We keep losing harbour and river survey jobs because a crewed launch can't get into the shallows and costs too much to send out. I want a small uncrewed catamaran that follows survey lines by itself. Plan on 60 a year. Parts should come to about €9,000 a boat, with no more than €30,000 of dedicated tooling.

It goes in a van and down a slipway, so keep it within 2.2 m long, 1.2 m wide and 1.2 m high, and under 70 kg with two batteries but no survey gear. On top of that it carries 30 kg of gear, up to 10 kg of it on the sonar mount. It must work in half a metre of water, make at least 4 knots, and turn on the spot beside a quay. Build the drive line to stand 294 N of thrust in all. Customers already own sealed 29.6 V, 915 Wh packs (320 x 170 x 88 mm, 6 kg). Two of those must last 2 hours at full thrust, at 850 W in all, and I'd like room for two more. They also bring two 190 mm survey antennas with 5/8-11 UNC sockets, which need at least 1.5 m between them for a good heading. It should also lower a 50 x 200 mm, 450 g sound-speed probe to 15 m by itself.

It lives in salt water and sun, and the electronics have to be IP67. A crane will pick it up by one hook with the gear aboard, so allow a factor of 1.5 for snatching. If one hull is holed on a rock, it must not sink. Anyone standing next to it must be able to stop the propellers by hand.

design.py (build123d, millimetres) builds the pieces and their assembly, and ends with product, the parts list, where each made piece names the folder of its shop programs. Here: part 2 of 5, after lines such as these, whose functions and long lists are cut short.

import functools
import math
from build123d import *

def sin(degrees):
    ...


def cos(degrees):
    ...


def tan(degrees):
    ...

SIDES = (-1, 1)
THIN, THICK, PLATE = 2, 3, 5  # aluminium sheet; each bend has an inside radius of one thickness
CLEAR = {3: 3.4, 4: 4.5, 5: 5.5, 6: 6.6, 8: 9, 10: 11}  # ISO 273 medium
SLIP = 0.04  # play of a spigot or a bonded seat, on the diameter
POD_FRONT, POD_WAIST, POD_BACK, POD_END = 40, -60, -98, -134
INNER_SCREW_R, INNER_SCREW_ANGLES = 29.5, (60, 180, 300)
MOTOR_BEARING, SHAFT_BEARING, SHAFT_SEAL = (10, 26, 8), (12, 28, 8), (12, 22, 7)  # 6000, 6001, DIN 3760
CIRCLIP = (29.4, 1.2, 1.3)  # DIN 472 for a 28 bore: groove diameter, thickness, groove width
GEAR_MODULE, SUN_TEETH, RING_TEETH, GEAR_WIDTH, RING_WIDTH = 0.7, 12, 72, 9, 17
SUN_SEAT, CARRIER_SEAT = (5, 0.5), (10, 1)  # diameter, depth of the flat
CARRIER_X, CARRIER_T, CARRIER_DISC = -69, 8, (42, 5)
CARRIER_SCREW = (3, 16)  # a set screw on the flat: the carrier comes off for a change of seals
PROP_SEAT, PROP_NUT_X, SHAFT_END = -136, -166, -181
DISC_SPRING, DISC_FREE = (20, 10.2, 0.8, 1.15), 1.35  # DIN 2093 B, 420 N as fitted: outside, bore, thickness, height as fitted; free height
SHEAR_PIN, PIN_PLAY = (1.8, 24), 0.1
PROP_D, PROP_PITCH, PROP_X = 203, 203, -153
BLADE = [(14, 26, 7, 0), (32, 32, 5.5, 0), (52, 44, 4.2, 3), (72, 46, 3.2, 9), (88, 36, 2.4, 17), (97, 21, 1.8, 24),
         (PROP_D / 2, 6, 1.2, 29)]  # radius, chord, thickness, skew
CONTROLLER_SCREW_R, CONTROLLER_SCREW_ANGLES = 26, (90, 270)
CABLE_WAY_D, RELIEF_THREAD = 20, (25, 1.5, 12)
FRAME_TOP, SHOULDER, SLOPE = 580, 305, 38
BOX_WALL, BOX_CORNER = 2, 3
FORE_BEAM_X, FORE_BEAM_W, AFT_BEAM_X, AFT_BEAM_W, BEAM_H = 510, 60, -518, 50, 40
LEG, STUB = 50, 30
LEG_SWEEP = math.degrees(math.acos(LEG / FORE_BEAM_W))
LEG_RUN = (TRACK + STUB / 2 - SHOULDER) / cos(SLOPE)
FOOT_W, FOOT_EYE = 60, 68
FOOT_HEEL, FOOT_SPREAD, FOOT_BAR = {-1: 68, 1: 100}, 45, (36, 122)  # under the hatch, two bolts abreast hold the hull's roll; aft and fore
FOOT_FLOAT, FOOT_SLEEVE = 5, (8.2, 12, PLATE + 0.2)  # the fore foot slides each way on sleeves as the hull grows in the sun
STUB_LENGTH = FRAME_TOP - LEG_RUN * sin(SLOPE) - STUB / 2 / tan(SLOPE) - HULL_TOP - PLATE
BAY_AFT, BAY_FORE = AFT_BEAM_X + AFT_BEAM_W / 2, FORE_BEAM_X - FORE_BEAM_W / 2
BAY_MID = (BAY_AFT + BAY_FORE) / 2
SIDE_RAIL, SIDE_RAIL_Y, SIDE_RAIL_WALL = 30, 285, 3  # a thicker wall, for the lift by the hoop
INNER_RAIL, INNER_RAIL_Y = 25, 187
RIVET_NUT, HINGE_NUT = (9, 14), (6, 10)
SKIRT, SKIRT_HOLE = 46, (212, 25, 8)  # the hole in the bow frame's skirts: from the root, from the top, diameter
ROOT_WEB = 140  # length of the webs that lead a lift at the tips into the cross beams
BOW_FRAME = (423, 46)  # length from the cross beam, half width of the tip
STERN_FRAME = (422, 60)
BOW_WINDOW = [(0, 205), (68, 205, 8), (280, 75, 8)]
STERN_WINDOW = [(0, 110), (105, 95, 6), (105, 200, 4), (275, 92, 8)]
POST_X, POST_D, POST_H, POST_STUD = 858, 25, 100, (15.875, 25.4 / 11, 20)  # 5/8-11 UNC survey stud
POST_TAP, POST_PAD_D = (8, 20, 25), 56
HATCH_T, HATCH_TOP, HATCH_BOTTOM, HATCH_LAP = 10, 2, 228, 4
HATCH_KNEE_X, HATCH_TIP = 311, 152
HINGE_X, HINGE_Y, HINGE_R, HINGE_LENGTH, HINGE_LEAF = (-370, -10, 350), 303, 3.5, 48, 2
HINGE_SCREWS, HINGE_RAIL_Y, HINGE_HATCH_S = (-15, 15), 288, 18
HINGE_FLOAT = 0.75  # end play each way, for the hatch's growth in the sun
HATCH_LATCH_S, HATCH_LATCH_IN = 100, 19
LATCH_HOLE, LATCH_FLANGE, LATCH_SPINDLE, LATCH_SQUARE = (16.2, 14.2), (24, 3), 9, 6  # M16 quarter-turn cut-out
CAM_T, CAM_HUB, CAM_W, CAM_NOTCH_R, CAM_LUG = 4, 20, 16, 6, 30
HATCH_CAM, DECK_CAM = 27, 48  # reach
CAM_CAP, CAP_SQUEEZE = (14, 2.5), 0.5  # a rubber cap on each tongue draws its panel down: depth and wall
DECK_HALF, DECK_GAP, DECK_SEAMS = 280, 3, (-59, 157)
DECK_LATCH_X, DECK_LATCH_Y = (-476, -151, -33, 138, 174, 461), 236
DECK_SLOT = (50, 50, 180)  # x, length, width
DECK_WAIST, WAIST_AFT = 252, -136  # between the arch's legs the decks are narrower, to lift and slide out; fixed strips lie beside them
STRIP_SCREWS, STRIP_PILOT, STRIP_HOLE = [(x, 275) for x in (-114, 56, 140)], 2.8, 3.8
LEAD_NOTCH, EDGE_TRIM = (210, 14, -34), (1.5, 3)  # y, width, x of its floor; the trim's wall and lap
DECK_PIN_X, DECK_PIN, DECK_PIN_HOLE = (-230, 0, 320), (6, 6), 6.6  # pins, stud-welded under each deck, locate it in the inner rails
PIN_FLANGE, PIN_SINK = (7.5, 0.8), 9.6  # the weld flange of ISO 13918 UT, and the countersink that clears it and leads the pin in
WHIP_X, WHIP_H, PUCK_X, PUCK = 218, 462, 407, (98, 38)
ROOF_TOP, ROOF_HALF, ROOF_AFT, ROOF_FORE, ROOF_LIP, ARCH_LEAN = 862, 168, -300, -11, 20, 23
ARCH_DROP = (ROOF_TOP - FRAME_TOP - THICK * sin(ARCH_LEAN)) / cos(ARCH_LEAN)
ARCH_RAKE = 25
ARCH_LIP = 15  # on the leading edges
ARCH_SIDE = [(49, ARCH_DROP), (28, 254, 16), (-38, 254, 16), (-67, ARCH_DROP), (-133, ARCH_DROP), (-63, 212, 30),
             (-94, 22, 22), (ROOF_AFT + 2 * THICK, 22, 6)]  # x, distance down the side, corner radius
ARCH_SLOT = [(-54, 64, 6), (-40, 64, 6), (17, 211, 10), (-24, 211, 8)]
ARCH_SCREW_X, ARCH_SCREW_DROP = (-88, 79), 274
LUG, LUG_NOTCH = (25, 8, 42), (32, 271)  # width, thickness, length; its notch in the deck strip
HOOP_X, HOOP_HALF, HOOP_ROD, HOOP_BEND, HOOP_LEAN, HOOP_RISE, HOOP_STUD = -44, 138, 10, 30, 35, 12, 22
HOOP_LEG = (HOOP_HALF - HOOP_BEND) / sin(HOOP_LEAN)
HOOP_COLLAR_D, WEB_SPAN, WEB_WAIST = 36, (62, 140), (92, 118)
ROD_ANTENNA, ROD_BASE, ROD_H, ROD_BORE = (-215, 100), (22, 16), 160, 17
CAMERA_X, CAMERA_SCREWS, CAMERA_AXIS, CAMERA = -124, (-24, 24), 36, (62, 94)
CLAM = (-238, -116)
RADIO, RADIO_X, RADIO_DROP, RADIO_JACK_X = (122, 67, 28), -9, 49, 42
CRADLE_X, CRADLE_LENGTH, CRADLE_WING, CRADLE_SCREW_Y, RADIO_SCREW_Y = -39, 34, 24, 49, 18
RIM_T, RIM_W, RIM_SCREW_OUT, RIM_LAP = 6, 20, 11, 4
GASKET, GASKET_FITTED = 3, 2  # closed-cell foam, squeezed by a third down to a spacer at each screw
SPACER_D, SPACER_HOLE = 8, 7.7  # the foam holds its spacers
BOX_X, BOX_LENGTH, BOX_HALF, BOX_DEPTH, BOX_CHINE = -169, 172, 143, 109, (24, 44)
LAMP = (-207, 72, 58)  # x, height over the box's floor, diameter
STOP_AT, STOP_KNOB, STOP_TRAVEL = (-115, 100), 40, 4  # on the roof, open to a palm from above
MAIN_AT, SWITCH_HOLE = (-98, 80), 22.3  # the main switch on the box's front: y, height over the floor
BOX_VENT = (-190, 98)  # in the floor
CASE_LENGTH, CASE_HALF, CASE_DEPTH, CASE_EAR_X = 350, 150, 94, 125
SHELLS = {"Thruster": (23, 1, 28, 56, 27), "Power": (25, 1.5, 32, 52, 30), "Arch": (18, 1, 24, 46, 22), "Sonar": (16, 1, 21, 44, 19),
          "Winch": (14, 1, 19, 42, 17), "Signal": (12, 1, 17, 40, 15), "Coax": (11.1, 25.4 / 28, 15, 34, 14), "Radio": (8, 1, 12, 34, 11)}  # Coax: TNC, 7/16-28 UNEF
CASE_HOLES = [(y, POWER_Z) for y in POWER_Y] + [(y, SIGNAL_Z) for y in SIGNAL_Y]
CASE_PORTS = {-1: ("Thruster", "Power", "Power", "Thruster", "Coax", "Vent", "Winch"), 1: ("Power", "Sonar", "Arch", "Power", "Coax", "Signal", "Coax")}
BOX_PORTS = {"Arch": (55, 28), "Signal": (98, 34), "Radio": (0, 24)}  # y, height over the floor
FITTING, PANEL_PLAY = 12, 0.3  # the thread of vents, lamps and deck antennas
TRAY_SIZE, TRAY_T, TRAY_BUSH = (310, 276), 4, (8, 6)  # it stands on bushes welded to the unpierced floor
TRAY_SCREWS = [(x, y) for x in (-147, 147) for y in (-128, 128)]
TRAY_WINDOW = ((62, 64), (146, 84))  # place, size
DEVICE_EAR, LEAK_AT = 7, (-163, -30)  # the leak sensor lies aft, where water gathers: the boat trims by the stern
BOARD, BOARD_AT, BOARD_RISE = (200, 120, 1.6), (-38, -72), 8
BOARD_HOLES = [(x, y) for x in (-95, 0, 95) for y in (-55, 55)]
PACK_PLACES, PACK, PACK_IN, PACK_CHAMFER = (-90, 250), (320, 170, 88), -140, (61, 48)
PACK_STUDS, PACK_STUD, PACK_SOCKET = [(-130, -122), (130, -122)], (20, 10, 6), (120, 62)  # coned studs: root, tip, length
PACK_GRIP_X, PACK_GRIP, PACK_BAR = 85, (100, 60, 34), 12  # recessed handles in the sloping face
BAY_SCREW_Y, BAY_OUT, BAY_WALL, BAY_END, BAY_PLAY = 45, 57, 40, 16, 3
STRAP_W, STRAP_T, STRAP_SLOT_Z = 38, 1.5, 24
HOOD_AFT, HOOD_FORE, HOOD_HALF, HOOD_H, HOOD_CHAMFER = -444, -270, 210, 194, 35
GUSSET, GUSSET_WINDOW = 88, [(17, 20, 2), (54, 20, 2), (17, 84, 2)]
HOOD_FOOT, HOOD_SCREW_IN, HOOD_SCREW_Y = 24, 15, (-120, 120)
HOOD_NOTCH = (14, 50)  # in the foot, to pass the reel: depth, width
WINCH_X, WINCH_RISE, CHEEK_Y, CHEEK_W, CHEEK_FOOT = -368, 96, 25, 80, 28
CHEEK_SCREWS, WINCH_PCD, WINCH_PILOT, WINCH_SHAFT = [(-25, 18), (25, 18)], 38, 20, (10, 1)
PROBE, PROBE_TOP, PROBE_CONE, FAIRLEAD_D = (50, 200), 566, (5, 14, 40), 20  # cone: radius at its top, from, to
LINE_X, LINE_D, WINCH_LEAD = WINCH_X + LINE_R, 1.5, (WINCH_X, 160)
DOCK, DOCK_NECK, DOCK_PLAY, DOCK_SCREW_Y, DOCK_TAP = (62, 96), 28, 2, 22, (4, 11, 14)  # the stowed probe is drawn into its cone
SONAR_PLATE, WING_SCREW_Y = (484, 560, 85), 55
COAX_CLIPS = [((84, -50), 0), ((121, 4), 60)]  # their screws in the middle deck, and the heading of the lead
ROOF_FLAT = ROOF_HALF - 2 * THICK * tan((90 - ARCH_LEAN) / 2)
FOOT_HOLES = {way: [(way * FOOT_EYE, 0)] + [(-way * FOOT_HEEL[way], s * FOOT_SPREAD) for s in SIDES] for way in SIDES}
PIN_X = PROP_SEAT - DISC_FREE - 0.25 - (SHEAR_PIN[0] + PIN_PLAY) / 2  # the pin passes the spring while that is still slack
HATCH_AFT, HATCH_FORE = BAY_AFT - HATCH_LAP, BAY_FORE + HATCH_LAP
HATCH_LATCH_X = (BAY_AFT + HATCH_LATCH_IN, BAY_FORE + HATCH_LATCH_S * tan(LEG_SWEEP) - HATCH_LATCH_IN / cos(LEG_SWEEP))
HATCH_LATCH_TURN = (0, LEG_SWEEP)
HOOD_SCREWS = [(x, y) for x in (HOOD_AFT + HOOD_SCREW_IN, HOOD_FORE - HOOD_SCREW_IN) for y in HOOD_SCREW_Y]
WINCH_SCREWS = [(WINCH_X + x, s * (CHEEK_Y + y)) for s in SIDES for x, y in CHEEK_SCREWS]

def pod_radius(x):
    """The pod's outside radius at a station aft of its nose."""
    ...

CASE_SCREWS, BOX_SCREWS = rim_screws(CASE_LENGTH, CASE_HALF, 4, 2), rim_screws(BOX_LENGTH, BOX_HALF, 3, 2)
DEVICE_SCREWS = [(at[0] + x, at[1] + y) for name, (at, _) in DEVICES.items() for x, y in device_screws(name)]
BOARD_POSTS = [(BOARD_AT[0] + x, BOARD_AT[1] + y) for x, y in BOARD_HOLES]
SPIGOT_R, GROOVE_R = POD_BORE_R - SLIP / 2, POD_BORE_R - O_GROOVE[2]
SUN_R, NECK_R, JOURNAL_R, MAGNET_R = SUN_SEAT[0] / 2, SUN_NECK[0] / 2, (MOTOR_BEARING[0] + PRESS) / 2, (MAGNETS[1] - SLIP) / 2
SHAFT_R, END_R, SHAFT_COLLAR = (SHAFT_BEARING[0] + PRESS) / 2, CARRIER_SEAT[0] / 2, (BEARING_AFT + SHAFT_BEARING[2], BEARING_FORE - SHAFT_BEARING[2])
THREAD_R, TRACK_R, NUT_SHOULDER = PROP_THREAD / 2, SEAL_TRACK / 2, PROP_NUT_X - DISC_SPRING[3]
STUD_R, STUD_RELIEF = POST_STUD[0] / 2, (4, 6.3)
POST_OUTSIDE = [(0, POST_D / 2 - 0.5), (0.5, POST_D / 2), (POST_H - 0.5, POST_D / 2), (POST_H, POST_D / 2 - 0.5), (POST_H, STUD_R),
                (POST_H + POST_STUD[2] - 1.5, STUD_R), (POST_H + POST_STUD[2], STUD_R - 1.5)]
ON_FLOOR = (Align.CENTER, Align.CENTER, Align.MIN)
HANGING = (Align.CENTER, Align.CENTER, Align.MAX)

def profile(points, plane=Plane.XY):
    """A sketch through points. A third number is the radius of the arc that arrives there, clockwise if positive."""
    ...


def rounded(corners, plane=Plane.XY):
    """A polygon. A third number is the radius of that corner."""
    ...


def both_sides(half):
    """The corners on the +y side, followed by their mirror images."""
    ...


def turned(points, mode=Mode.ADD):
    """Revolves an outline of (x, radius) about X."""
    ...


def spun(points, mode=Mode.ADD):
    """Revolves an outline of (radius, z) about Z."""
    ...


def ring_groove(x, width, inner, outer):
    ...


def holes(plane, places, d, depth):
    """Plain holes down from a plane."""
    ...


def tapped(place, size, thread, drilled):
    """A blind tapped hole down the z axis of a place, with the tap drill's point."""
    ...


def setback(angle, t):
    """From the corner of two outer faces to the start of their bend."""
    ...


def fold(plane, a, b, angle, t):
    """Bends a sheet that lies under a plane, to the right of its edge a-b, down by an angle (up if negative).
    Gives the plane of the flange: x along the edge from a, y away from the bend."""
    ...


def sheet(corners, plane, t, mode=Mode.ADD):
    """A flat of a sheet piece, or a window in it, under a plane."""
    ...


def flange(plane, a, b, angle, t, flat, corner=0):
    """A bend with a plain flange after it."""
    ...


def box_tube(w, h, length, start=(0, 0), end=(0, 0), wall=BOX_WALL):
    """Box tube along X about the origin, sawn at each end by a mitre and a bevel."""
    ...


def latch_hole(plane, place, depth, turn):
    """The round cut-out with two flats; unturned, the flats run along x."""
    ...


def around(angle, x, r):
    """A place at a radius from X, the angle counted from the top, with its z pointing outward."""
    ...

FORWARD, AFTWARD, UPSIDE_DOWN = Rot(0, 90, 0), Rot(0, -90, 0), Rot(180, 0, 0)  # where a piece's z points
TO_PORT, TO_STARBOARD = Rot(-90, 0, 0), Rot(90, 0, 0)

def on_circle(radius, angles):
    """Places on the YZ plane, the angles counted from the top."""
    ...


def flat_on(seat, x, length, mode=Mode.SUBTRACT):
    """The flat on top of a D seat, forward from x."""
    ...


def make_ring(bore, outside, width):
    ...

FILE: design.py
def make_ring_gear():
    bore = GEAR_MODULE * RING_TEETH / 2 + 0.1
    with BuildPart() as ring:
        turned([(0, bore), (0, SPIGOT_R), (-RING_WIDTH, SPIGOT_R), (-RING_WIDTH, bore)])
        holes(Plane.YZ, on_circle(INNER_SCREW_R, INNER_SCREW_ANGLES), CLEAR[3], RING_WIDTH)
        holes(Plane.YZ.offset(4 - RING_WIDTH), on_circle(INNER_SCREW_R, INNER_SCREW_ANGLES), 6, 4)
    return ring.part


def make_sun_gear():
    bore, outside = SUN_R + SLIP / 2, GEAR_MODULE * SUN_TEETH / 2
    with BuildPart() as sun:
        turned([(0, bore), (0, outside), (GEAR_WIDTH, outside), (GEAR_WIDTH, bore)])
        flat_on((2 * bore, SUN_SEAT[1]), 0, GEAR_WIDTH, Mode.ADD)
    return sun.part


def make_planet_carrier():
    orbit, planet = GEAR_MODULE * (RING_TEETH + SUN_TEETH) / 4, GEAR_MODULE * (RING_TEETH - SUN_TEETH) / 4 - 0.1
    places, bore = on_circle(orbit, (60, 180, 300)), END_R + SLIP / 2
    rim, disc = CARRIER_DISC[0] / 2, CARRIER_DISC[1]
    with BuildPart() as carrier:
        turned([(0, bore), (0, rim), (-disc, rim), (-disc, 9), (-CARRIER_T, 9), (-CARRIER_T, bore)])
        flat_on((2 * bore, CARRIER_SEAT[1]), -CARRIER_T, CARRIER_T, Mode.ADD)
        holes(Plane.XY.offset(rim), [(-disc / 2, 0)], CARRIER_SCREW[0], rim)
        with BuildSketch(Plane.YZ):
            with Locations(*places):
                Circle(3)
        extrude(amount=GEAR_WIDTH + 1.5)
        with BuildSketch(Plane.YZ.offset(1)):
            with Locations(*places):
                Circle(planet)
        extrude(amount=GEAR_WIDTH)
    return carrier.part


def make_shaft_seal():
    """Lip and rubber jacket stand a little into shaft and bore."""
    lip, outer, width = TRACK_R - 0.25, SHAFT_SEAL[1] / 2 + 0.1, SHAFT_SEAL[2]
    with BuildPart() as seal:
        turned([(0, outer), (width, outer), (width, lip + 0.6), (2.5, lip + 0.6), (1.6, lip), (1.2, lip), (0.6, lip + 1.6),
                (width - 1.5, lip + 2), (width - 1.5, outer - 1.5), (0, outer - 1.5)])
    return seal.part


def make_circlip():
    with BuildPart() as clip:
        with BuildSketch():
            Circle(CIRCLIP[0] / 2)
            with Locations((0.7, 0)):
                Circle(12.2, mode=Mode.SUBTRACT)
            Rectangle(CIRCLIP[0], 6, align=(Align.MIN, Align.CENTER), mode=Mode.SUBTRACT)
        extrude(amount=CIRCLIP[1])
    return clip.part


def make_disc_spring():
    outside, bore, t, height = DISC_SPRING
    with BuildPart() as spring:
        spun([(bore / 2, 0), (outside / 2, height - t), (outside / 2, height), (bore / 2, t)])
    return spring.part


def make_propeller():
    """Two skewed blades of constant pitch on a cone, with a groove for the shear pin and a well for the nut."""
    front, face = POD_END - 1.5, PROP_SEAT - DISC_SPRING[3]
    with BuildPart() as blade:
        sections = []
        for radius, chord, thickness, skew in BLADE:
            angle = math.degrees(math.atan(PROP_PITCH / (2 * math.pi * radius)))
            foil = profile([(-chord / 2, 0), (chord / 2, 0, chord ** 2 / (5.6 * thickness)), (-chord / 2, 0, chord ** 2 / (2.4 * thickness))])
            sections.append(around(-skew, PROP_X - skew / 360 * PROP_PITCH, radius) * Rot(0, 0, angle - 90) * foil)
        loft(sections)
    with BuildPart() as propeller:
        turned([(front, 0), (front, pod_radius(front)), (SHAFT_END, 16), (SHAFT_END, 0)])
        with Locations(Rot(90, 0, 0), Rot(270, 0, 0)):
            add(blade.part)
        turned([(front, 0), (front, 14), (face, 14), (face, END_R + 0.05), (PROP_NUT_X, END_R + 0.05), (PROP_NUT_X, 13),
                (SHAFT_END, 13), (SHAFT_END, 0)], Mode.SUBTRACT)
        with Locations((PIN_X, 0, 0)):
            Box(2 * (face - PIN_X), SHEAR_PIN[0] + PIN_PLAY, SHEAR_PIN[1] + 1, mode=Mode.SUBTRACT)
    return propeller.part


def make_motor_controller():
    """A round board: power stage and capacitors toward the nose, terminals toward the motor."""
    with BuildPart() as controller:
        turned([(0, 0), (0, 31), (-1.6, 31), (-1.6, 0)])
        holes(Plane.YZ, on_circle(CONTROLLER_SCREW_R, CONTROLLER_SCREW_ANGLES), CLEAR[3], 1.6)
        with BuildSketch(Plane.YZ):
            with Locations((0, -6)):
                with GridLocations(8, 8, 3, 2):
                    Rectangle(6, 6)
        extrude(amount=2.3)
        with BuildSketch(Plane.YZ):
            with Locations((-6.5, 9), (6.5, 9)):
                Circle(6)
        extrude(amount=25)
        with Locations((-1.6, 0, 0)):
            Box(21, 16, 12, align=(Align.MAX, Align.CENTER, Align.CENTER))
    return controller.part


def make_strain_relief():
    size = RELIEF_THREAD[0] / 2
    with BuildPart() as relief:
        spun([(4.5, -10), (size, -10), (size, 0), (14, 0), (14, 3), (12, 4), (12, 14), (10.5, 17), (6.5, 42), (4.5, 42)])
    return relief.part


# ---------------------------------------------------------------- frame

BEAM_LENGTH = 2 * SHOULDER - BEAM_H * tan(SLOPE)
SAWN = {"fore beam": (FORE_BEAM_W, BEAM_H, BEAM_LENGTH, (0, -SLOPE), (0, SLOPE)),
        "aft beam": (AFT_BEAM_W, BEAM_H, BEAM_LENGTH, (0, -SLOPE), (0, SLOPE)),
        "fore leg": (LEG, LEG, LEG_RUN / cos(LEG_SWEEP), (-LEG_SWEEP, 0), (-LEG_SWEEP, 0)),
        "aft leg": (LEG, LEG, LEG_RUN, (0, 0), (0, 0)),
        "fore stub": (STUB, FORE_BEAM_W, STUB_LENGTH, (0, 0), (90 - SLOPE, 0)),
        "aft stub": (STUB, AFT_BEAM_W, STUB_LENGTH, (0, 0), (90 - SLOPE, 0)),
        "side rail": (SIDE_RAIL, SIDE_RAIL, BAY_FORE - BAY_AFT, (0, 0), (0, 0), SIDE_RAIL_WALL),
        "inner rail": (INNER_RAIL, INNER_RAIL, BAY_FORE - BAY_AFT, (0, 0), (0, 0))}
WING_NUTS = [(s * WING_SCREW_Y, 0) for s in SIDES]
CASE_NUTS = [(s * CASE_EAR_X - BAY_MID, 0) for s in SIDES]
RAIL_PIN_HOLES = [(x - BAY_MID, 0) for x in DECK_PIN_X]


def hinge_holes(side):
    return [(x + along - BAY_MID, side * (HINGE_RAIL_Y - SIDE_RAIL_Y)) for x in HINGE_X for along in HINGE_SCREWS]


def strip_pilots(side):
    return [(x - BAY_MID, side * (y - SIDE_RAIL_Y)) for x, y in STRIP_SCREWS]


def make_fore_beam():
    with BuildPart() as beam:
        box_tube(*SAWN["fore beam"])
        holes(Plane.XY.offset(BEAM_H / 2), WING_NUTS, RIVET_NUT[0], BOX_WALL)
    return beam.part


def make_aft_beam():
    with BuildPart() as beam:
        box_tube(*SAWN["aft beam"])
    return beam.part


def make_fore_leg():
    with BuildPart() as leg:
        box_tube(*SAWN["fore leg"])
    return leg.part


def make_aft_leg():
    with BuildPart() as leg:
        box_tube(*SAWN["aft leg"])
    return leg.part


def make_fore_stub():
    with BuildPart() as stub:
        box_tube(*SAWN["fore stub"])
    return stub.part


def make_aft_stub():
    with BuildPart() as stub:
        box_tube(*SAWN["aft stub"])
    return stub.part


def make_port_rail():
    with BuildPart() as rail:
        box_tube(*SAWN["side rail"])
        holes(Plane.XY.offset(SIDE_RAIL / 2), hinge_holes(1), HINGE_NUT[0], SIDE_RAIL_WALL)
        holes(Plane.XY.offset(SIDE_RAIL / 2), strip_pilots(1), STRIP_PILOT, SIDE_RAIL_WALL)
    return rail.part


def make_starboard_rail():
    with BuildPart() as rail:
        add(make_port_rail())
        mirror(about=Plane.XZ, mode=Mode.REPLACE)
    return rail.part


def make_inner_rail():
    with BuildPart() as rail:
        box_tube(*SAWN["inner rail"])
        holes(Plane.XY.offset(BOX_WALL - INNER_RAIL / 2), CASE_NUTS, RIVET_NUT[0], BOX_WALL)
        with Locations(*[(x, y, INNER_RAIL / 2) for x, y in RAIL_PIN_HOLES]):
            CounterSinkHole(DECK_PIN_HOLE / 2, PIN_SINK / 2, INNER_RAIL, 90)  # right through, so that they drain
    return rail.part


def foot_plate(way):
    """A T under a stub: the eye at its round end, two bolts in its bar."""
    heel, stem, bar = -way * FOOT_HEEL[way], FOOT_W / 2, FOOT_BAR[1] / 2
    near, far = heel + way * FOOT_BAR[0] / 2, heel - way * FOOT_BAR[0] / 2
    with BuildSketch() as sketch:
        add(rounded(both_sides([(way * FOOT_EYE, stem), (near, stem, 10), (near, bar, 14), (far, bar, 14)])[::way]))
        with Locations(FOOT_HOLES[way][0]):
            Circle(stem)
        Circle(3, mode=Mode.SUBTRACT)  # vents the stub while it is welded
    extrude(sketch.sketch, amount=PLATE, dir=(0, 0, 1))


def make_foot():
    with BuildPart() as foot:
        foot_plate(-1)
        holes(Plane.XY.offset(PLATE), FOOT_HOLES[-1], CLEAR[8], PLATE)
    return foot.part


def make_fore_foot():
    with BuildPart() as foot:
        foot_plate(1)
        with BuildSketch():
            with Locations(*FOOT_HOLES[1]):
                SlotCenterToCenter(2 * FOOT_FLOAT, FOOT_SLEEVE[1] + 1)
        extrude(amount=PLATE, mode=Mode.SUBTRACT)
    return foot.part


LUG_SCREW = (ARCH_DROP - ARCH_SCREW_DROP) - LUG[1] / 2 * tan(ARCH_LEAN)


def make_arch_lug():
    width, t, length = LUG
    with BuildPart() as lug:
        rake = t / 2 * tan(ARCH_LEAN)
        extrude(rounded([(-rake, t / 2), (rake, -t / 2), (length, -t / 2), (length, t / 2)]), amount=width / 2, both=True)
        holes(Plane.XZ.offset(t / 2), [(LUG_SCREW, 0)], 5, t)
    return lug.part


def frame_lean(size):
    """The angle of an end frame's skirts to the centreline."""
    return math.degrees(math.atan((SHOULDER - size[1]) / size[0]))


def end_frame(size, window, post_x, sweep, skirt_hole=None):
    """A pointed plate with a window, from the face of its cross beam along +x. Its skirts butt on the legs."""
    length, back, lean = size[0], setback(90, THICK), frame_lean(size)
    root = SHOULDER - back / cos(lean)
    nose = (length - back, root - (length - back) * tan(lean))
    drop, side, lap = SKIRT - back, nose[0] / cos(lean), THICK * tan((90 - lean) / 2) - 0.2
    sheet(both_sides([*window[::-1], (0, root), nose]), Plane.XY, THICK)
    start, inside = 0.3, (root + THICK * cos(lean) - SHOULDER) * cos(SLOPE)
    upper, lower = [(tan(sweep) * (inside + z * sin(SLOPE)) - THICK * sin(lean)) / (cos(lean) + tan(sweep) * sin(lean) * cos(SLOPE)) - start
                    for z in (back, SKIRT)]
    port = (start * cos(lean), root - start * sin(lean))
    face = fold(Plane.XY, port, nose, 90, THICK)
    sheet([(upper, 0), (side - start + lap, 0), (side - start + lap, drop), (lower, drop)], face, THICK)
    if skirt_hole:
        holes(face, [(skirt_hole[0] - start, skirt_hole[1] - back)], skirt_hole[2], THICK)
    face = fold(Plane.XY, (nose[0], -nose[1]), (port[0], -port[1]), 90, THICK)
    sheet([(-lap, 0), (side - start - upper, 0), (side - start - lower, drop), (-lap, drop)], face, THICK)
    if skirt_hole:
        holes(face, [(side - skirt_hole[0], skirt_hole[1] - back)], skirt_hole[2], THICK)
    face = fold(Plane.XY, nose, (nose[0], -nose[1]), 90, THICK)
    sheet([(-lap, 0), (2 * nose[1] + lap, 0), (2 * nose[1] + lap, drop), (-lap, drop)], face, THICK)
    holes(Plane.XY, [(post_x, 0)], CLEAR[8], THICK)


BOW_ROOT, STERN_ROOT = FORE_BEAM_X + FORE_BEAM_W / 2, AFT_BEAM_X - AFT_BEAM_W / 2


def make_bow_frame():
    with BuildPart() as frame:
        end_frame(BOW_FRAME, BOW_WINDOW, POST_X - BOW_ROOT, LEG_SWEEP, SKIRT_HOLE)
    return frame.part


def make_stern_frame():
    with BuildPart() as frame:
        end_frame(STERN_FRAME, STERN_WINDOW, POST_X + STERN_ROOT, 0)
    return frame.part


def make_root_web():
    """Under an end frame, from skirt to cross beam and as deep as the beam, so that its top and bottom walls take the bending."""
    with BuildPart() as web:
        sheet([(0, 0), (0, THICK - BEAM_H), (ROOT_WEB, THICK - BEAM_H), (ROOT_WEB, -4), (ROOT_WEB - 7, 0)], Plane.XY.offset(THICK), THICK)
    return web.part


def make_post_pad():
    """Welded under an end frame, it spreads a knock on the antenna."""
    return make_ring(CLEAR[8], POST_PAD_D, PLATE)


def make_antenna_post():
    with BuildPart() as post:
        turned([(0, 0)] + POST_OUTSIDE + [(POST_OUTSIDE[-1][0], 0)])
        ring_groove(POST_H, STUD_RELIEF[0], STUD_RELIEF[1], STUD_R + 1)
        tapped(AFTWARD, *POST_TAP)
    return post.part


# ---------------------------------------------------------------- hatches and decks

HATCH = [(HATCH_AFT, HATCH_TOP, 3), (HATCH_FORE + HATCH_TOP * tan(LEG_SWEEP), HATCH_TOP, 3),
         (HATCH_FORE + HATCH_TIP * tan(LEG_SWEEP), HATCH_TIP, 5), (HATCH_KNEE_X, HATCH_BOTTOM, 20), (HATCH_AFT, HATCH_BOTTOM, 5)]
HATCH_PILOTS, HINGE_PILOT, HATCH_PILOT_DEPTH = [(x + along, HINGE_HATCH_S) for x in HINGE_X for along in HINGE_SCREWS], 2.8, 8.2

def make_port_hatch():
    with BuildPart() as hatch:
        sheet(HATCH, Plane.XY.offset(HATCH_T), HATCH_T)
        for x, turn in zip(HATCH_LATCH_X, HATCH_LATCH_TURN):
            latch_hole(Plane.XY.offset(HATCH_T), (x, HATCH_LATCH_S), HATCH_T, -turn)
        holes(Plane.XY.offset(HATCH_PILOT_DEPTH), HATCH_PILOTS, HINGE_PILOT, HATCH_PILOT_DEPTH)
    return hatch.part


def make_starboard_hatch():
    with BuildPart() as hatch:
        add(make_port_hatch())
        mirror(about=Plane.YZ, mode=Mode.REPLACE)
    return hatch.part


def deck_plate(half):
    """A deck from the corners of its port side, with the holes for the latches that fall on it."""
    top, aft, fore = Plane.XY.offset(THICK), half[0][0], half[-1][0]
    sheet(both_sides([(*corner, 4) for corner in half]), top, THICK)
    for s in SIDES:
        for x in DECK_LATCH_X:
            if aft < x < fore:
                latch_hole(top, (x, s * DECK_LATCH_Y), THICK, 90)
    return top


SEAM = DECK_GAP / 2
DOCK_SCREWS = [(LINE_X, s * DOCK_SCREW_Y) for s in SIDES]


def make_aft_deck():
    with BuildPart() as deck:
        top = deck_plate([(BAY_AFT + SEAM, DECK_HALF), (WAIST_AFT - SEAM, DECK_HALF), (WAIST_AFT - SEAM, DECK_WAIST), (DECK_SEAMS[0] - SEAM, DECK_WAIST)])
        holes(top, DOCK_SCREWS, CLEAR[4], THICK)
        holes(top, HOOD_SCREWS + WINCH_SCREWS, CLEAR[5], THICK)
        holes(top, [(LINE_X, 0), WINCH_LEAD], FAIRLEAD_D, THICK)
    return deck.part


def lead_notch(grown, mouth=DECK_SEAMS[0]):
    """The outline of the notch for the arch's leads, grown all round."""
    y, half, floor = LEAD_NOTCH[0], LEAD_NOTCH[1] / 2 + grown, LEAD_NOTCH[2] + grown
    return [(mouth, y - half), (floor, y - half, 5 + grown), (floor, y + half, 5 + grown), (mouth, y + half)]


def make_middle_deck():
    with BuildPart() as deck:
        top = deck_plate([(DECK_SEAMS[0] + SEAM, DECK_WAIST), (DECK_SEAMS[1] - SEAM, DECK_WAIST)])
        sheet(lead_notch(0), top, THICK, Mode.SUBTRACT)
        with BuildSketch(top):
            with Locations((DECK_SLOT[0], 0)):
                RectangleRounded(DECK_SLOT[1], DECK_SLOT[2], 4)
        extrude(amount=-THICK, mode=Mode.SUBTRACT)
        holes(top, [at for at, _ in COAX_CLIPS], CLEAR[4], THICK)
    return deck.part


def make_fore_deck():
    with BuildPart() as deck:
        top = deck_plate([(DECK_SEAMS[1] + SEAM, DECK_HALF), (BAY_FORE - SEAM, DECK_HALF)])
        holes(top, [(WHIP_X, 0), (PUCK_X, 0)], FITTING + PANEL_PLAY, THICK)
    return deck.part


STRIP_IN = DECK_WAIST + DECK_GAP


def deck_strip(s):
    """The fixed edge of the deck at the arch's feet, notched for its lugs."""
    top, aft, fore = Plane.XY.offset(THICK), WAIST_AFT + SEAM, DECK_SEAMS[1] - SEAM
    sheet([(aft, s * STRIP_IN, 3), (fore, s * STRIP_IN, 3), (fore, s * DECK_HALF, 3), (aft, s * DECK_HALF, 3)], top, THICK)
    half, inner, outer = LUG_NOTCH[0] / 2, s * LUG_NOTCH[1], s * SHOULDER
    for x in ARCH_SCREW_X:
        sheet([(x - half, inner, 3), (x + half, inner, 3), (x + half, outer), (x - half, outer)], top, THICK, Mode.SUBTRACT)
    holes(top, [(x, s * y) for x, y in STRIP_SCREWS], STRIP_HOLE, THICK)


def make_starboard_strip():
    with BuildPart() as strip:
        deck_strip(-1)
    return strip.part


def make_port_strip():
    with BuildPart() as strip:
        deck_strip(1)
    return strip.part


def make_edge_trim():
    (wall, lap), mouth = EDGE_TRIM, DECK_SEAMS[0] + SEAM
    with BuildPart() as trim:
        for z in (0, THICK + wall):
            sheet(lead_notch(lap, mouth), Plane.XY.offset(z), wall)
        sheet(lead_notch(0, mouth), Plane.XY.offset(THICK), THICK)
        sheet(lead_notch(-wall), Plane.XY.offset(THICK + wall), THICK + 2 * wall, Mode.SUBTRACT)
    return trim.part


def sector(inner, outer, start, end):
    """Part of a ring between two angles."""
    at = [(r * cos(a), r * sin(a)) for r, a in ((inner, start), (outer, start), (outer, end), (inner, end))]
    return [(*at[0], inner), at[1], (*at[2], -outer), at[3]]


def cam_plate(reach):
    """The tongue points along +x. Its notch lets it turn a quarter one way; turned over, the other way."""
    with BuildSketch() as sketch:
        Circle(CAM_HUB / 2)
        with Locations((reach / 2, 0)):
            RectangleRounded(reach, CAM_W, 5)
        add(profile(sector(CAM_NOTCH_R, CAM_HUB, 90 - CAM_LUG / 2, 180 + CAM_LUG / 2)), mode=Mode.SUBTRACT)
        Rectangle(LATCH_SQUARE + 0.2, LATCH_SQUARE + 0.2, mode=Mode.SUBTRACT)
    extrude(sketch.sketch, amount=CAM_T / 2, both=True)


def make_latch_cam():
    with BuildPart() as cam:
        cam_plate(HATCH_CAM)
    return cam.part


def make_deck_cam():
    with BuildPart() as cam:
        cam_plate(DECK_CAM)
    return cam.part


def make_cam_cap():
    """The origin lies on the tongue's tip; the round edges ride up under the tube."""
    depth, wall = CAM_CAP

    def tongue(grown):
        return [(-depth, -CAM_W / 2 - grown), (grown, -CAM_W / 2 - grown, 5 + grown), (grown, CAM_W / 2 + grown, 5 + grown), (-depth, CAM_W / 2 + grown)]

    with BuildPart() as cap:
        sheet(tongue(wall), Plane.XY.offset(CAM_T / 2 + wall), CAM_T + 2 * wall)
        fillet([e for e in cap.faces().filter_by(Axis.Z).edges() if e.center().X > 0.1 - depth], wall)
        sheet(tongue(0), Plane.XY.offset(CAM_T / 2), CAM_T, Mode.SUBTRACT)
    return cap.part


def make_latch_body(grip):
    """M16 housing with two flats; the lug at its lower end stops the cam."""
    with BuildPart() as body:
        with BuildSketch():
            Circle(8)
            Rectangle(16, LATCH_HOLE[1] - 0.2, mode=Mode.INTERSECT)
        extrude(amount=0.1 - grip)
        spun([(0, 0), (LATCH_FLANGE[0] / 2, 0), (LATCH_FLANGE[0] / 2, 1.5), (LATCH_FLANGE[0] / 2 - 2, LATCH_FLANGE[1]), (0, LATCH_FLANGE[1])])
        extrude(profile(sector(CAM_NOTCH_R + 0.3, 8, 180 - CAM_LUG / 2, 180 + CAM_LUG / 2), Plane.XY.offset(0.1 - grip)), amount=CAM_T - 0.2, dir=(0, 0, -1))
        Hole(LATCH_SPINDLE / 2 + 0.1)
    return body.part


def latch_spindle(grip):
    with Locations((0, 0, LATCH_FLANGE[1] + 0.1)):
        Cylinder(LATCH_SPINDLE / 2, grip + LATCH_FLANGE[1] + 0.1, align=HANGING)
    with Locations((0, 0, -grip)):
        Box(LATCH_SQUARE, LATCH_SQUARE, CAM_T - 0.2, align=HANGING)
    holes(Plane.XY.offset(10 - grip), [(0, 0)], 4, 10 + CAM_T)


def make_deck_handle(grip):
    seat = LATCH_FLANGE[1] + 0.1
    with BuildPart() as handle:
        with BuildSketch(Plane.XZ):
            with Locations((0, 21)):
                RectangleRounded(34, 17, 6)
        extrude(amount=10, both=True)
        fillet(handle.faces().filter_by(Axis.Y).edges(), 3)
        spun([(0, seat), (10, seat), (10, 7), (7.5, 10), (6.5, 16), (0, 16)])
        latch_spindle(grip)
    return handle.part


def make_hatch_handle(grip):
    """A wing on a round boss; the wing points along +y."""
    seat = LATCH_FLANGE[1] + 0.1
    with BuildPart() as handle:
        extrude(rounded([(-20, 8, 3), (-20, 19, 4), (10, 21, 20), (48, 17, 4), (48, 8, 3)], Plane.YZ), amount=6, both=True)
        fillet(handle.faces().filter_by(Axis.X).edges(), 2)
        spun([(0, seat), (11, seat), (11, 13), (8, 16), (0, 16)])
        latch_spindle(grip)
    return handle.part


def make_rail_leaf():
    """The hinge leaf on the side rail, with the outer knuckles and the pin; the origin lies on the pin."""
    reach = HINGE_Y - DECK_HALF - 2
    with BuildPart() as leaf:
        with Locations((0, 0, -HINGE_R)):
            Box(HINGE_LENGTH, reach, HINGE_LEAF, align=(Align.CENTER, Align.MAX, Align.MIN))
        Cylinder(HINGE_R, HINGE_LENGTH, rotation=(0, 90, 0))
        Cylinder(HINGE_R + 0.3, HINGE_LENGTH / 2 + 2 * HINGE_FLOAT, rotation=(0, 90, 0), mode=Mode.SUBTRACT)
        Cylinder(1.5, HINGE_LENGTH, rotation=(0, 90, 0))
        holes(Plane.XY, [(x, HINGE_RAIL_Y - HINGE_Y) for x in HINGE_SCREWS], CLEAR[4], HINGE_R)
    return leaf.part


HINGE_S = (HINGE_Y - SHOULDER) * cos(SLOPE) - HINGE_R * sin(SLOPE)  # the pin, down the slope and out of it
HINGE_N = (HINGE_Y - SHOULDER) * sin(SLOPE) + HINGE_R * cos(SLOPE)


def make_hatch_leaf():
    """The hinge leaf under the hatch, with the middle knuckle; y runs down the slope."""
    with BuildPart() as leaf:
        with Locations((0, 0, -HINGE_N)):
            Box(HINGE_LENGTH / 2, 10, HINGE_LEAF, align=(Align.CENTER, Align.MIN, Align.MAX))
        with Locations((0, HINGE_R + 1, -HINGE_N)):
            Box(HINGE_LENGTH, 26, HINGE_LEAF, align=(Align.CENTER, Align.MIN, Align.MAX))
        Cylinder(HINGE_R, HINGE_LENGTH / 2, rotation=(0, 90, 0))
        Cylinder(1.55, HINGE_LENGTH, rotation=(0, 90, 0), mode=Mode.SUBTRACT)
        holes(Plane.XY, [(x, HINGE_HATCH_S - HINGE_S) for x in HINGE_SCREWS], 3.8, 2 * HINGE_R)
    return leaf.part


# ---------------------------------------------------------------- arch

ROOF_SCREWS = [(BOX_X + x, y) for x, y in BOX_SCREWS]
CRADLE_SCREWS = [(CRADLE_X, s * CRADLE_SCREW_Y) for s in SIDES]
ROD_PLACES = [(ROD_ANTENNA[0], s * ROD_ANTENNA[1]) for s in SIDES]


def make_arch():
    """Roof and both sides from one sheet, with lips on the roof and on the leading edges; the roof's top is z = 0."""
    angle, lip = 90 - ARCH_LEAN, ROOF_LIP - 2 * THICK
    back, aft, fore = setback(angle, THICK), ROOF_AFT + 2 * THICK, ROOF_FORE - 2 * THICK
    lead = [(fore + (drop - back) * tan(ARCH_RAKE), drop) for drop in (back, 34, ARCH_DROP - 18, ARCH_DROP)]

    def on_side(points):
        return [(p[0] - aft, p[1] - back, *p[2:]) for p in points]

    with BuildPart() as arch:
        sheet([(aft, 0), (fore, 0), (fore, ROOF_FLAT), (aft, ROOF_FLAT)], Plane.XY, THICK)
        side = fold(Plane.XY, (aft, ROOF_FLAT), (fore, ROOF_FLAT), angle, THICK)
        sheet(on_side([(aft, back), lead[0], lead[3], *ARCH_SIDE]), side, THICK)
        sheet(on_side(ARCH_SLOT), side, THICK, Mode.SUBTRACT)
        holes(side, on_side([(x, ARCH_SCREW_DROP) for x in ARCH_SCREW_X]), CLEAR[5], THICK)
        flange(side, *on_side([lead[2], lead[1]]), 90, THICK, ARCH_LIP - 2 * THICK, 5)
        mirror(about=Plane.XZ)
        half = ROOF_FLAT - 2 * THICK
        flange(Plane.XY, (fore, half), (fore, -half), 90, THICK, lip, 5)
        flange(Plane.XY, (aft, -half), (aft, half), 90, THICK, lip, 5)
        holes(Plane.XY, ROOF_SCREWS + CRADLE_SCREWS + [(CAMERA_X, y) for y in CAMERA_SCREWS], CLEAR[4], THICK)
        holes(Plane.XY, [(HOOP_X, s * HOOP_HALF) for s in SIDES], CLEAR[10], THICK)
        holes(Plane.XY, ROD_PLACES, 16.2, THICK)  # N bulkhead
        holes(Plane.XY, [CLAM], FITTING + PANEL_PLAY, THICK)
        holes(Plane.XY, [STOP_AT], SWITCH_HOLE, THICK)
    return arch.part


HOOP_KNEE = (HOOP_HALF - HOOP_BEND * (1 - cos(HOOP_LEAN)), HOOP_RISE + HOOP_BEND * sin(HOOP_LEAN))


def make_hoop():
    crown = (HOOP_BEND * cos(HOOP_LEAN), HOOP_KNEE[1] + HOOP_LEG * cos(HOOP_LEAN))
    half = [(HOOP_HALF, -HOOP_STUD), (HOOP_HALF, HOOP_RISE), HOOP_KNEE, crown]
    other = [(-x, z) for x, z in reversed(half)]
    with BuildPart() as hoop:
        with BuildLine(Plane.XZ):
            Line(half[0], half[1])
            RadiusArc(half[1], half[2], -HOOP_BEND)
            Line(half[2], half[3])
            RadiusArc(half[3], other[0], -HOOP_BEND)
            Line(other[0], other[1])
            RadiusArc(other[1], other[2], -HOOP_BEND)
            Line(other[2], other[3])
        with BuildSketch(Plane.XY.offset(-HOOP_STUD)):
            with Locations((HOOP_HALF, 0)):
                Circle(HOOP_ROD / 2)
        sweep()
    return hoop.part


def make_hoop_web():
    def edge(z, inward=0):
        return HOOP_KNEE[0] - (z - HOOP_KNEE[1]) * tan(HOOP_LEAN) - HOOP_ROD / 2 / cos(HOOP_LEAN) - inward

    low, high = WEB_SPAN
    with BuildPart() as web:
        with BuildSketch():
            with BuildLine():
                for s in SIDES:
                    Polyline((s * edge(low, 8), low), (s * edge(low), low), (s * edge(high), high), (s * edge(high, 5), high))
                ThreePointArc((-edge(low, 8), low), (0, WEB_WAIST[0]), (edge(low, 8), low))
                ThreePointArc((-edge(high, 5), high), (0, WEB_WAIST[1]), (edge(high, 5), high))
            make_face()
        extrude(amount=THICK / 2, both=True)
    return web.part


def make_hoop_collar():
    return make_ring(HOOP_ROD + 0.2, HOOP_COLLAR_D, THICK)


CRADLE_DEPTH = RADIO_DROP - THICK + THIN


def make_radio_cradle():
    """A hat section; the underside of its floor is z = 0."""
    half, length, under = RADIO[1] / 2 + 0.5 - THIN, CRADLE_LENGTH / 2, Plane(UPSIDE_DOWN)
    with BuildPart() as cradle:
        sheet([(-length, 0), (length, 0), (length, half), (-length, half)], under, THIN)
        rise = CRADLE_DEPTH - 4 * THIN
        wall = flange(under, (-length, half), (length, half), 90, THIN, rise)
        flange(wall, (0, rise), (CRADLE_LENGTH, rise), -90, THIN, CRADLE_WING - THIN, 5)
        mirror(about=Plane.XZ)
        holes(Plane.XY.offset(THIN), [(0, s * RADIO_SCREW_Y) for s in SIDES], CLEAR[4], THIN)
        holes(Plane.XY.offset(CRADLE_DEPTH), [(0, s * CRADLE_SCREW_Y) for s in SIDES], CLEAR[4], THIN)
    return cradle.part


# ---------------------------------------------------------------- sealed boxes

def rim_ring(length, half, screws, hole, opening=True):
    """The outline that a box's rim, gasket and lid share."""
    with BuildSketch() as sketch:
        RectangleRounded(length + 2 * (THICK + RIM_W), 2 * (half + RIM_W), RIM_W - RIM_SCREW_OUT)
        if opening:
            RectangleRounded(length - RIM_LAP, 2 * (half - RIM_LAP), 6, mode=Mode.SUBTRACT)
        with Locations(*screws):
            Circle(hole / 2, mode=Mode.SUBTRACT)
    return sketch.sketch


BOX_RISE = math.degrees(math.atan(BOX_CHINE[1] / BOX_CHINE[0]))


def make_box_tub():
    """The radio box's floor, chines and sides; the underside of the floor is z = 0."""
    length, under = BOX_LENGTH / 2, Plane(UPSIDE_DOWN)
    first, second = setback(BOX_RISE, THIN), setback(90 - BOX_RISE, THIN)
    half, chine = BOX_HALF - BOX_CHINE[0] - first, math.hypot(*BOX_CHINE) - first - second
    with BuildPart() as tub:
        sheet([(-length, 0), (length, 0), (length, half), (-length, half)], under, THIN)
        face = flange(under, (-length, half), (length, half), BOX_RISE, THIN, chine)
        flange(face, (0, chine), (BOX_LENGTH, chine), 90 - BOX_RISE, THIN, BOX_DEPTH - BOX_CHINE[1] - second)
        holes(Plane.XZ.offset(BOX_HALF), [(LAMP[0] - BOX_X, LAMP[1])], FITTING + PANEL_PLAY, THIN)
        mirror(about=Plane.XZ)
        holes(Plane.XY.offset(THIN), [(BOX_VENT[0] - BOX_X, BOX_VENT[1])], FITTING + PANEL_PLAY, THIN)
    return tub.part


def box_end():
    half = [(BOX_HALF, BOX_DEPTH), (BOX_HALF, BOX_CHINE[1], 2 * THIN), (BOX_HALF - BOX_CHINE[0], 0, 2 * THIN)]
    sheet(half + [(-c[0], *c[1:]) for c in reversed(half)], Plane.XY.offset(THICK), THICK)


def make_box_back():
    with BuildPart() as plate:
        box_end()
    return plate.part


def make_box_front():
    with BuildPart() as plate:
        box_end()
        holes(Plane.XY.offset(THICK), [MAIN_AT], SWITCH_HOLE, THICK)
        for kind, place in BOX_PORTS.items():
            holes(Plane.XY.offset(THICK), [place], SHELLS[kind][0] + PANEL_PLAY, THICK)
    return plate.part


def make_box_rim():
    with BuildPart() as rim:
        extrude(rim_ring(BOX_LENGTH, BOX_HALF, BOX_SCREWS, 4), amount=RIM_T)
    return rim.part


def make_box_gasket():
    with BuildPart() as gasket:
        extrude(rim_ring(BOX_LENGTH, BOX_HALF, BOX_SCREWS, SPACER_HOLE), amount=GASKET)
    return gasket.part


def make_case_tub():
    length, half, under = CASE_LENGTH / 2, CASE_HALF - 2 * THIN, Plane(UPSIDE_DOWN)
    with BuildPart() as tub:
        sheet([(-length, 0), (length, 0), (length, half), (-length, half)], under, THIN)
        flange(under, (-length, half), (length, half), 90, THIN, CASE_DEPTH - 2 * THIN)
        mirror(about=Plane.XZ)
    return tub.part


def case_plate(way):
    top = Plane.XY.offset(THICK)
    sheet([(CASE_HALF, CASE_DEPTH), (CASE_HALF, 0, 2 * THIN), (-CASE_HALF, 0, 2 * THIN), (-CASE_HALF, CASE_DEPTH)], top, THICK)
    for kind, (y, z) in zip(CASE_PORTS[way], CASE_HOLES):
        holes(top, [(way * y, z)], (SHELLS[kind][0] if kind in SHELLS else FITTING) + PANEL_PLAY, THICK)


def make_case_end():
    with BuildPart() as plate:
        case_plate(-1)
    return plate.part


def make_case_front():
    with BuildPart() as plate:
        case_plate(1)
    return plate.part


CASE_EARS = [(x * CASE_EAR_X, y * INNER_RAIL_Y) for y in SIDES for x in SIDES]


def make_case_rim():
    with BuildPart() as rim:
        extrude(rim_ring(CASE_LENGTH, CASE_HALF, CASE_SCREWS, 4), amount=RIM_T)
        with BuildSketch():
            with Locations(*[(x, y - math.copysign(6, y)) for x, y in CASE_EARS]):
                RectangleRounded(30, 38, 9)
            with Locations(*CASE_EARS):
                Circle(CLEAR[6] / 2, mode=Mode.SUBTRACT)
        extrude(amount=RIM_T)
    return rim.part


def make_case_gasket():
    with BuildPart() as gasket:
        extrude(rim_ring(CASE_LENGTH, CASE_HALF, CASE_SCREWS, SPACER_HOLE), amount=GASKET)
    return gasket.part


def make_case_lid():
    with BuildPart() as lid:
        extrude(rim_ring(CASE_LENGTH, CASE_HALF, CASE_SCREWS, CLEAR[4], opening=False), amount=THICK)
    return lid.part


def make_board_tray():
    top = Plane.XY.offset(TRAY_T)
    with BuildPart() as tray:
        with BuildSketch():
            RectangleRounded(*TRAY_SIZE, 8)
            with Locations(BOARD_AT):
                RectangleRounded(BOARD[0] - 36, BOARD[1] - 36, 10, mode=Mode.SUBTRACT)
            with Locations(TRAY_WINDOW[0]):
                RectangleRounded(*TRAY_WINDOW[1], 10, mode=Mode.SUBTRACT)
        extrude(amount=TRAY_T)
        holes(top, TRAY_SCREWS, CLEAR[4], TRAY_T)
        holes(top, BOARD_POSTS, 4.2, TRAY_T)
        holes(top, DEVICE_SCREWS, 4, TRAY_T)
    return tray.part


def make_power_board():
    with BuildPart() as board:
        with BuildSketch():
            Rectangle(*BOARD[:2])
            with Locations(*BOARD_HOLES):
                Circle(1.6, mode=Mode.SUBTRACT)
        extrude(amount=BOARD[2])
    return board.part


def make_device(size, screws, fins=0):
    """A cased unit with screw ears."""
    length, width, height = size
    with BuildPart() as device:
        with BuildSketch():
            RectangleRounded(length, width, 4)
        extrude(amount=height)
        with BuildSketch():
            with Locations(*screws):
                RectangleRounded(2 * DEVICE_EAR + 2, 2 * DEVICE_EAR + 2, 2)
        extrude(amount=THIN)
        holes(Plane.XY.offset(THIN), screws, CLEAR[4], THIN)
        if fins:
            with Locations((0, 0, height)):
                with GridLocations(0, width / (fins + 1), 1, fins):
                    Box(length, width / (fins + 1) - 3, 10, align=HANGING, mode=Mode.SUBTRACT)
    return device.part


# ---------------------------------------------------------------- batteries

BAY_MIDDLE = sum(PACK_PLACES) / 2
BAY_HALF = (PACK_PLACES[1] - PACK_PLACES[0] + PACK[0]) / 2 + BAY_PLAY
BAY_IN = PACK_IN - BAY_PLAY
PACK_OUT = PACK_IN + PACK[1]
PACK_SECTION = [(PACK_IN, 0), (PACK_IN, PACK[2]), (PACK_OUT - PACK_CHAMFER[0], PACK[2]), (PACK_OUT, PACK[2] - PACK_CHAMFER[1]), (PACK_OUT, 0)]


def make_battery_tray():
    """Two places, with a wall inboard and a lip at each end; the underside is z = 0, y outboard."""
    under, half, inner = Plane(UPSIDE_DOWN), BAY_HALF - THIN, BAY_IN + THIN
    places = [x - BAY_MIDDLE for x in PACK_PLACES]
    with BuildPart() as tray:
        sheet([(-half, -inner), (half, -inner), (half, -BAY_OUT, 8), (-half, -BAY_OUT, 8)], under, THIN)
        wall = flange(under, (6 - half, -inner), (half - 6, -inner), 90, THIN, BAY_WALL - 2 * THIN, 6)
        flange(under, (half, -inner - 6), (half, -PACK_OUT), 90, THIN, BAY_END - 2 * THIN, 5)
        flange(under, (-half, -PACK_OUT), (-half, -inner - 6), 90, THIN, BAY_END - 2 * THIN, 5)
        with BuildSketch(wall):
            with Locations(*[(x + half - 6, STRAP_SLOT_Z - 2 * THIN) for x in places]):
                SlotCenterToCenter(STRAP_W + 2, 5)
        extrude(amount=-THIN, mode=Mode.SUBTRACT)
        top = Plane.XY.offset(THIN)
        holes(top, [(x, s * BAY_SCREW_Y) for x in places for s in SIDES], CLEAR[6], THIN)
        holes(top, [(x + dx, y) for x in places for dx, y in PACK_STUDS], PACK_STUD[0] + 0.5, THIN)
        with BuildSketch(top):  # drains
            with Locations(*[(x + s * 68, -42) for x in places for s in SIDES]):
                RectangleRounded(88, 104, 16)
        extrude(amount=-THIN, mode=Mode.SUBTRACT)
    return tray.part


def make_battery():
    """A sealed pack with two handles, locating studs, a recess for the tray's screw and its socket on the inboard face."""
    root, tip, length = PACK_STUD
    thread, _, body = SHELLS["Power"][:3]
    slant = Plane((0, PACK_OUT - PACK_CHAMFER[0] / 2, PACK[2] - PACK_CHAMFER[1] / 2), (1, 0, 0), (0, PACK_CHAMFER[1], PACK_CHAMFER[0]))
    grips = [(s * PACK_GRIP_X, 0) for s in SIDES]
    with BuildPart() as pack:
        extrude(rounded([(*c, 5) for c in PACK_SECTION], Plane.YZ), amount=PACK[0] / 2, both=True)
        fillet(pack.faces().filter_by(Axis.X).edges(), 3)
        with BuildSketch(slant):
            with Locations(*grips):
                RectangleRounded(*PACK_GRIP[:2], 12)
        extrude(amount=-PACK_GRIP[2], mode=Mode.SUBTRACT)
        with Locations(*[slant.location * Pos(x, y, -PACK_BAR / 2 - 0.5) for x, y in grips]):
            Cylinder(PACK_BAR / 2, PACK_GRIP[0], rotation=(0, 90, 0))
        with Locations(*PACK_STUDS):
            Cylinder(root / 2, THIN, align=HANGING)
        with Locations(*[(x, y, -THIN) for x, y in PACK_STUDS]):
            Cone(tip / 2, root / 2, length - THIN, align=HANGING)
        holes(Plane.XY.offset(7), [(0, -BAY_SCREW_Y)], 24, 7)
        with Locations(Pos(PACK_SOCKET[0], PACK_IN, PACK_SOCKET[1]) * TO_STARBOARD):
            Cylinder(body / 2, 3, align=ON_FLOOR)
            Cylinder(thread / 2, 13, align=ON_FLOOR)
    return pack.part


def make_strap():
    """Webbing from the slot in the tray's wall, over the pack, to an eyelet under the outer screw; the tray's top is z = 0."""
    slot, outside = STRAP_SLOT_Z - THIN + 2.5, BAY_IN - THIN
    inner = [(outside - STRAP_T, slot + 12), (outside - STRAP_T, slot - STRAP_T), (PACK_IN, slot - STRAP_T), *PACK_SECTION[1:], (BAY_OUT - 2, 0)]
    lift = STRAP_T * tan(math.degrees(math.atan(PACK_CHAMFER[1] / PACK_CHAMFER[0])) / 2)
    drop = STRAP_T * tan(math.degrees(math.atan(PACK_CHAMFER[0] / PACK_CHAMFER[1])) / 2)
    outer = [(BAY_OUT - 2, STRAP_T), (PACK_OUT + STRAP_T, STRAP_T), (PACK_OUT + STRAP_T, PACK_SECTION[3][1] + drop),
             (PACK_SECTION[2][0] + lift, PACK[2] + STRAP_T), (PACK_IN - STRAP_T, PACK[2] + STRAP_T), (PACK_IN - STRAP_T, slot),
             (outside, slot), (outside, slot + 12)]
    with BuildPart() as strap:
        extrude(rounded(inner + outer, Plane.YZ), amount=STRAP_W / 2, both=True)
        with Locations((0, PACK_IN + 60, PACK[2] + STRAP_T)):  # buckle
            Box(STRAP_W + 6, 40, 6, align=ON_FLOOR)
        holes(Plane.XY.offset(STRAP_T), [(0, BAY_SCREW_Y)], CLEAR[6], STRAP_T)
    return strap.part


# ---------------------------------------------------------------- hood and winch

HOOD_LENGTH = HOOD_FORE - HOOD_AFT


def make_hood():
    """Top, chamfers and gusseted sides from one sheet; the origin lies on the deck under its aft edge."""
    top, back = Plane.XY.offset(HOOD_H), setback(45, THIN)
    half, facet, side = HOOD_HALF - HOOD_CHAMFER - back, HOOD_CHAMFER / cos(45) - 2 * back, HOOD_H - HOOD_CHAMFER - back
    with BuildPart() as hood:
        sheet([(0, 0), (HOOD_LENGTH, 0), (HOOD_LENGTH, half), (0, half)], top, THIN)
        face = flange(top, (0, half), (HOOD_LENGTH, half), 45, THIN, facet)
        face = fold(face, (0, facet), (HOOD_LENGTH, facet), 45, THIN)
        sheet([(0, 0), (HOOD_LENGTH, 0), (HOOD_LENGTH + GUSSET, side - 3), (HOOD_LENGTH + GUSSET, side), (0, side)], face, THIN)
        sheet([(HOOD_LENGTH + x, side - z, r) for x, z, r in GUSSET_WINDOW], face, THIN, Mode.SUBTRACT)
        mirror(about=Plane.XZ)
    return hood.part


def make_hood_wall():
    """An end wall with a foot; its outer face is x = 0, and the foot points to -x."""
    half, top, cut = HOOD_HALF - THIN, HOOD_H - THIN, HOOD_CHAMFER - THIN * (1 - tan(22.5))
    corners = [(half, 2 * THIN), (half, top - cut, THIN), (half - cut, top, THIN)]
    with BuildPart() as wall:
        sheet(corners + [(-c[0], *c[1:]) for c in reversed(corners)], Plane.YZ, THIN)
        flange(Plane.YZ, (half - 6, 2 * THIN), (6 - half, 2 * THIN), 90, THIN, HOOD_FOOT - 2 * THIN, 5)
        holes(Plane.XY.offset(THIN), [(-HOOD_SCREW_IN, y) for y in HOOD_SCREW_Y], 6.4, THIN)
        with BuildSketch():
            with Locations((-HOOD_FOOT, 0)):
                RectangleRounded(2 * HOOD_NOTCH[0], HOOD_NOTCH[1], 4)
        extrude(amount=THIN, mode=Mode.SUBTRACT)
    return wall.part


MOTOR_SCREWS = [(WINCH_PCD / 2 * cos(a), WINCH_PCD / 2 * sin(a)) for a in (45, 135, 225, 315)]


def make_winch_cheek():
    """An angle; the face toward the drum is y = 0, and the foot points to +y."""
    half = CHEEK_W / 2
    with BuildPart() as cheek:
        sheet([(-half, 2 * THICK), (half, 2 * THICK), (half - 10, WINCH_RISE + 30, 20), (10 - half, WINCH_RISE + 30, 20)], Plane.XZ, THICK)
        flange(Plane.XZ, (half, 2 * THICK), (-half, 2 * THICK), 90, THICK, CHEEK_FOOT - 2 * THICK, 5)
        holes(Plane.XZ, [(0, WINCH_RISE)], WINCH_PILOT, THICK)
        holes(Plane.XZ, [(x, WINCH_RISE + z) for x, z in MOTOR_SCREWS], CLEAR[4], THICK)
        holes(Plane.XY.offset(THICK), CHEEK_SCREWS, CLEAR[5], THICK)
    return cheek.part
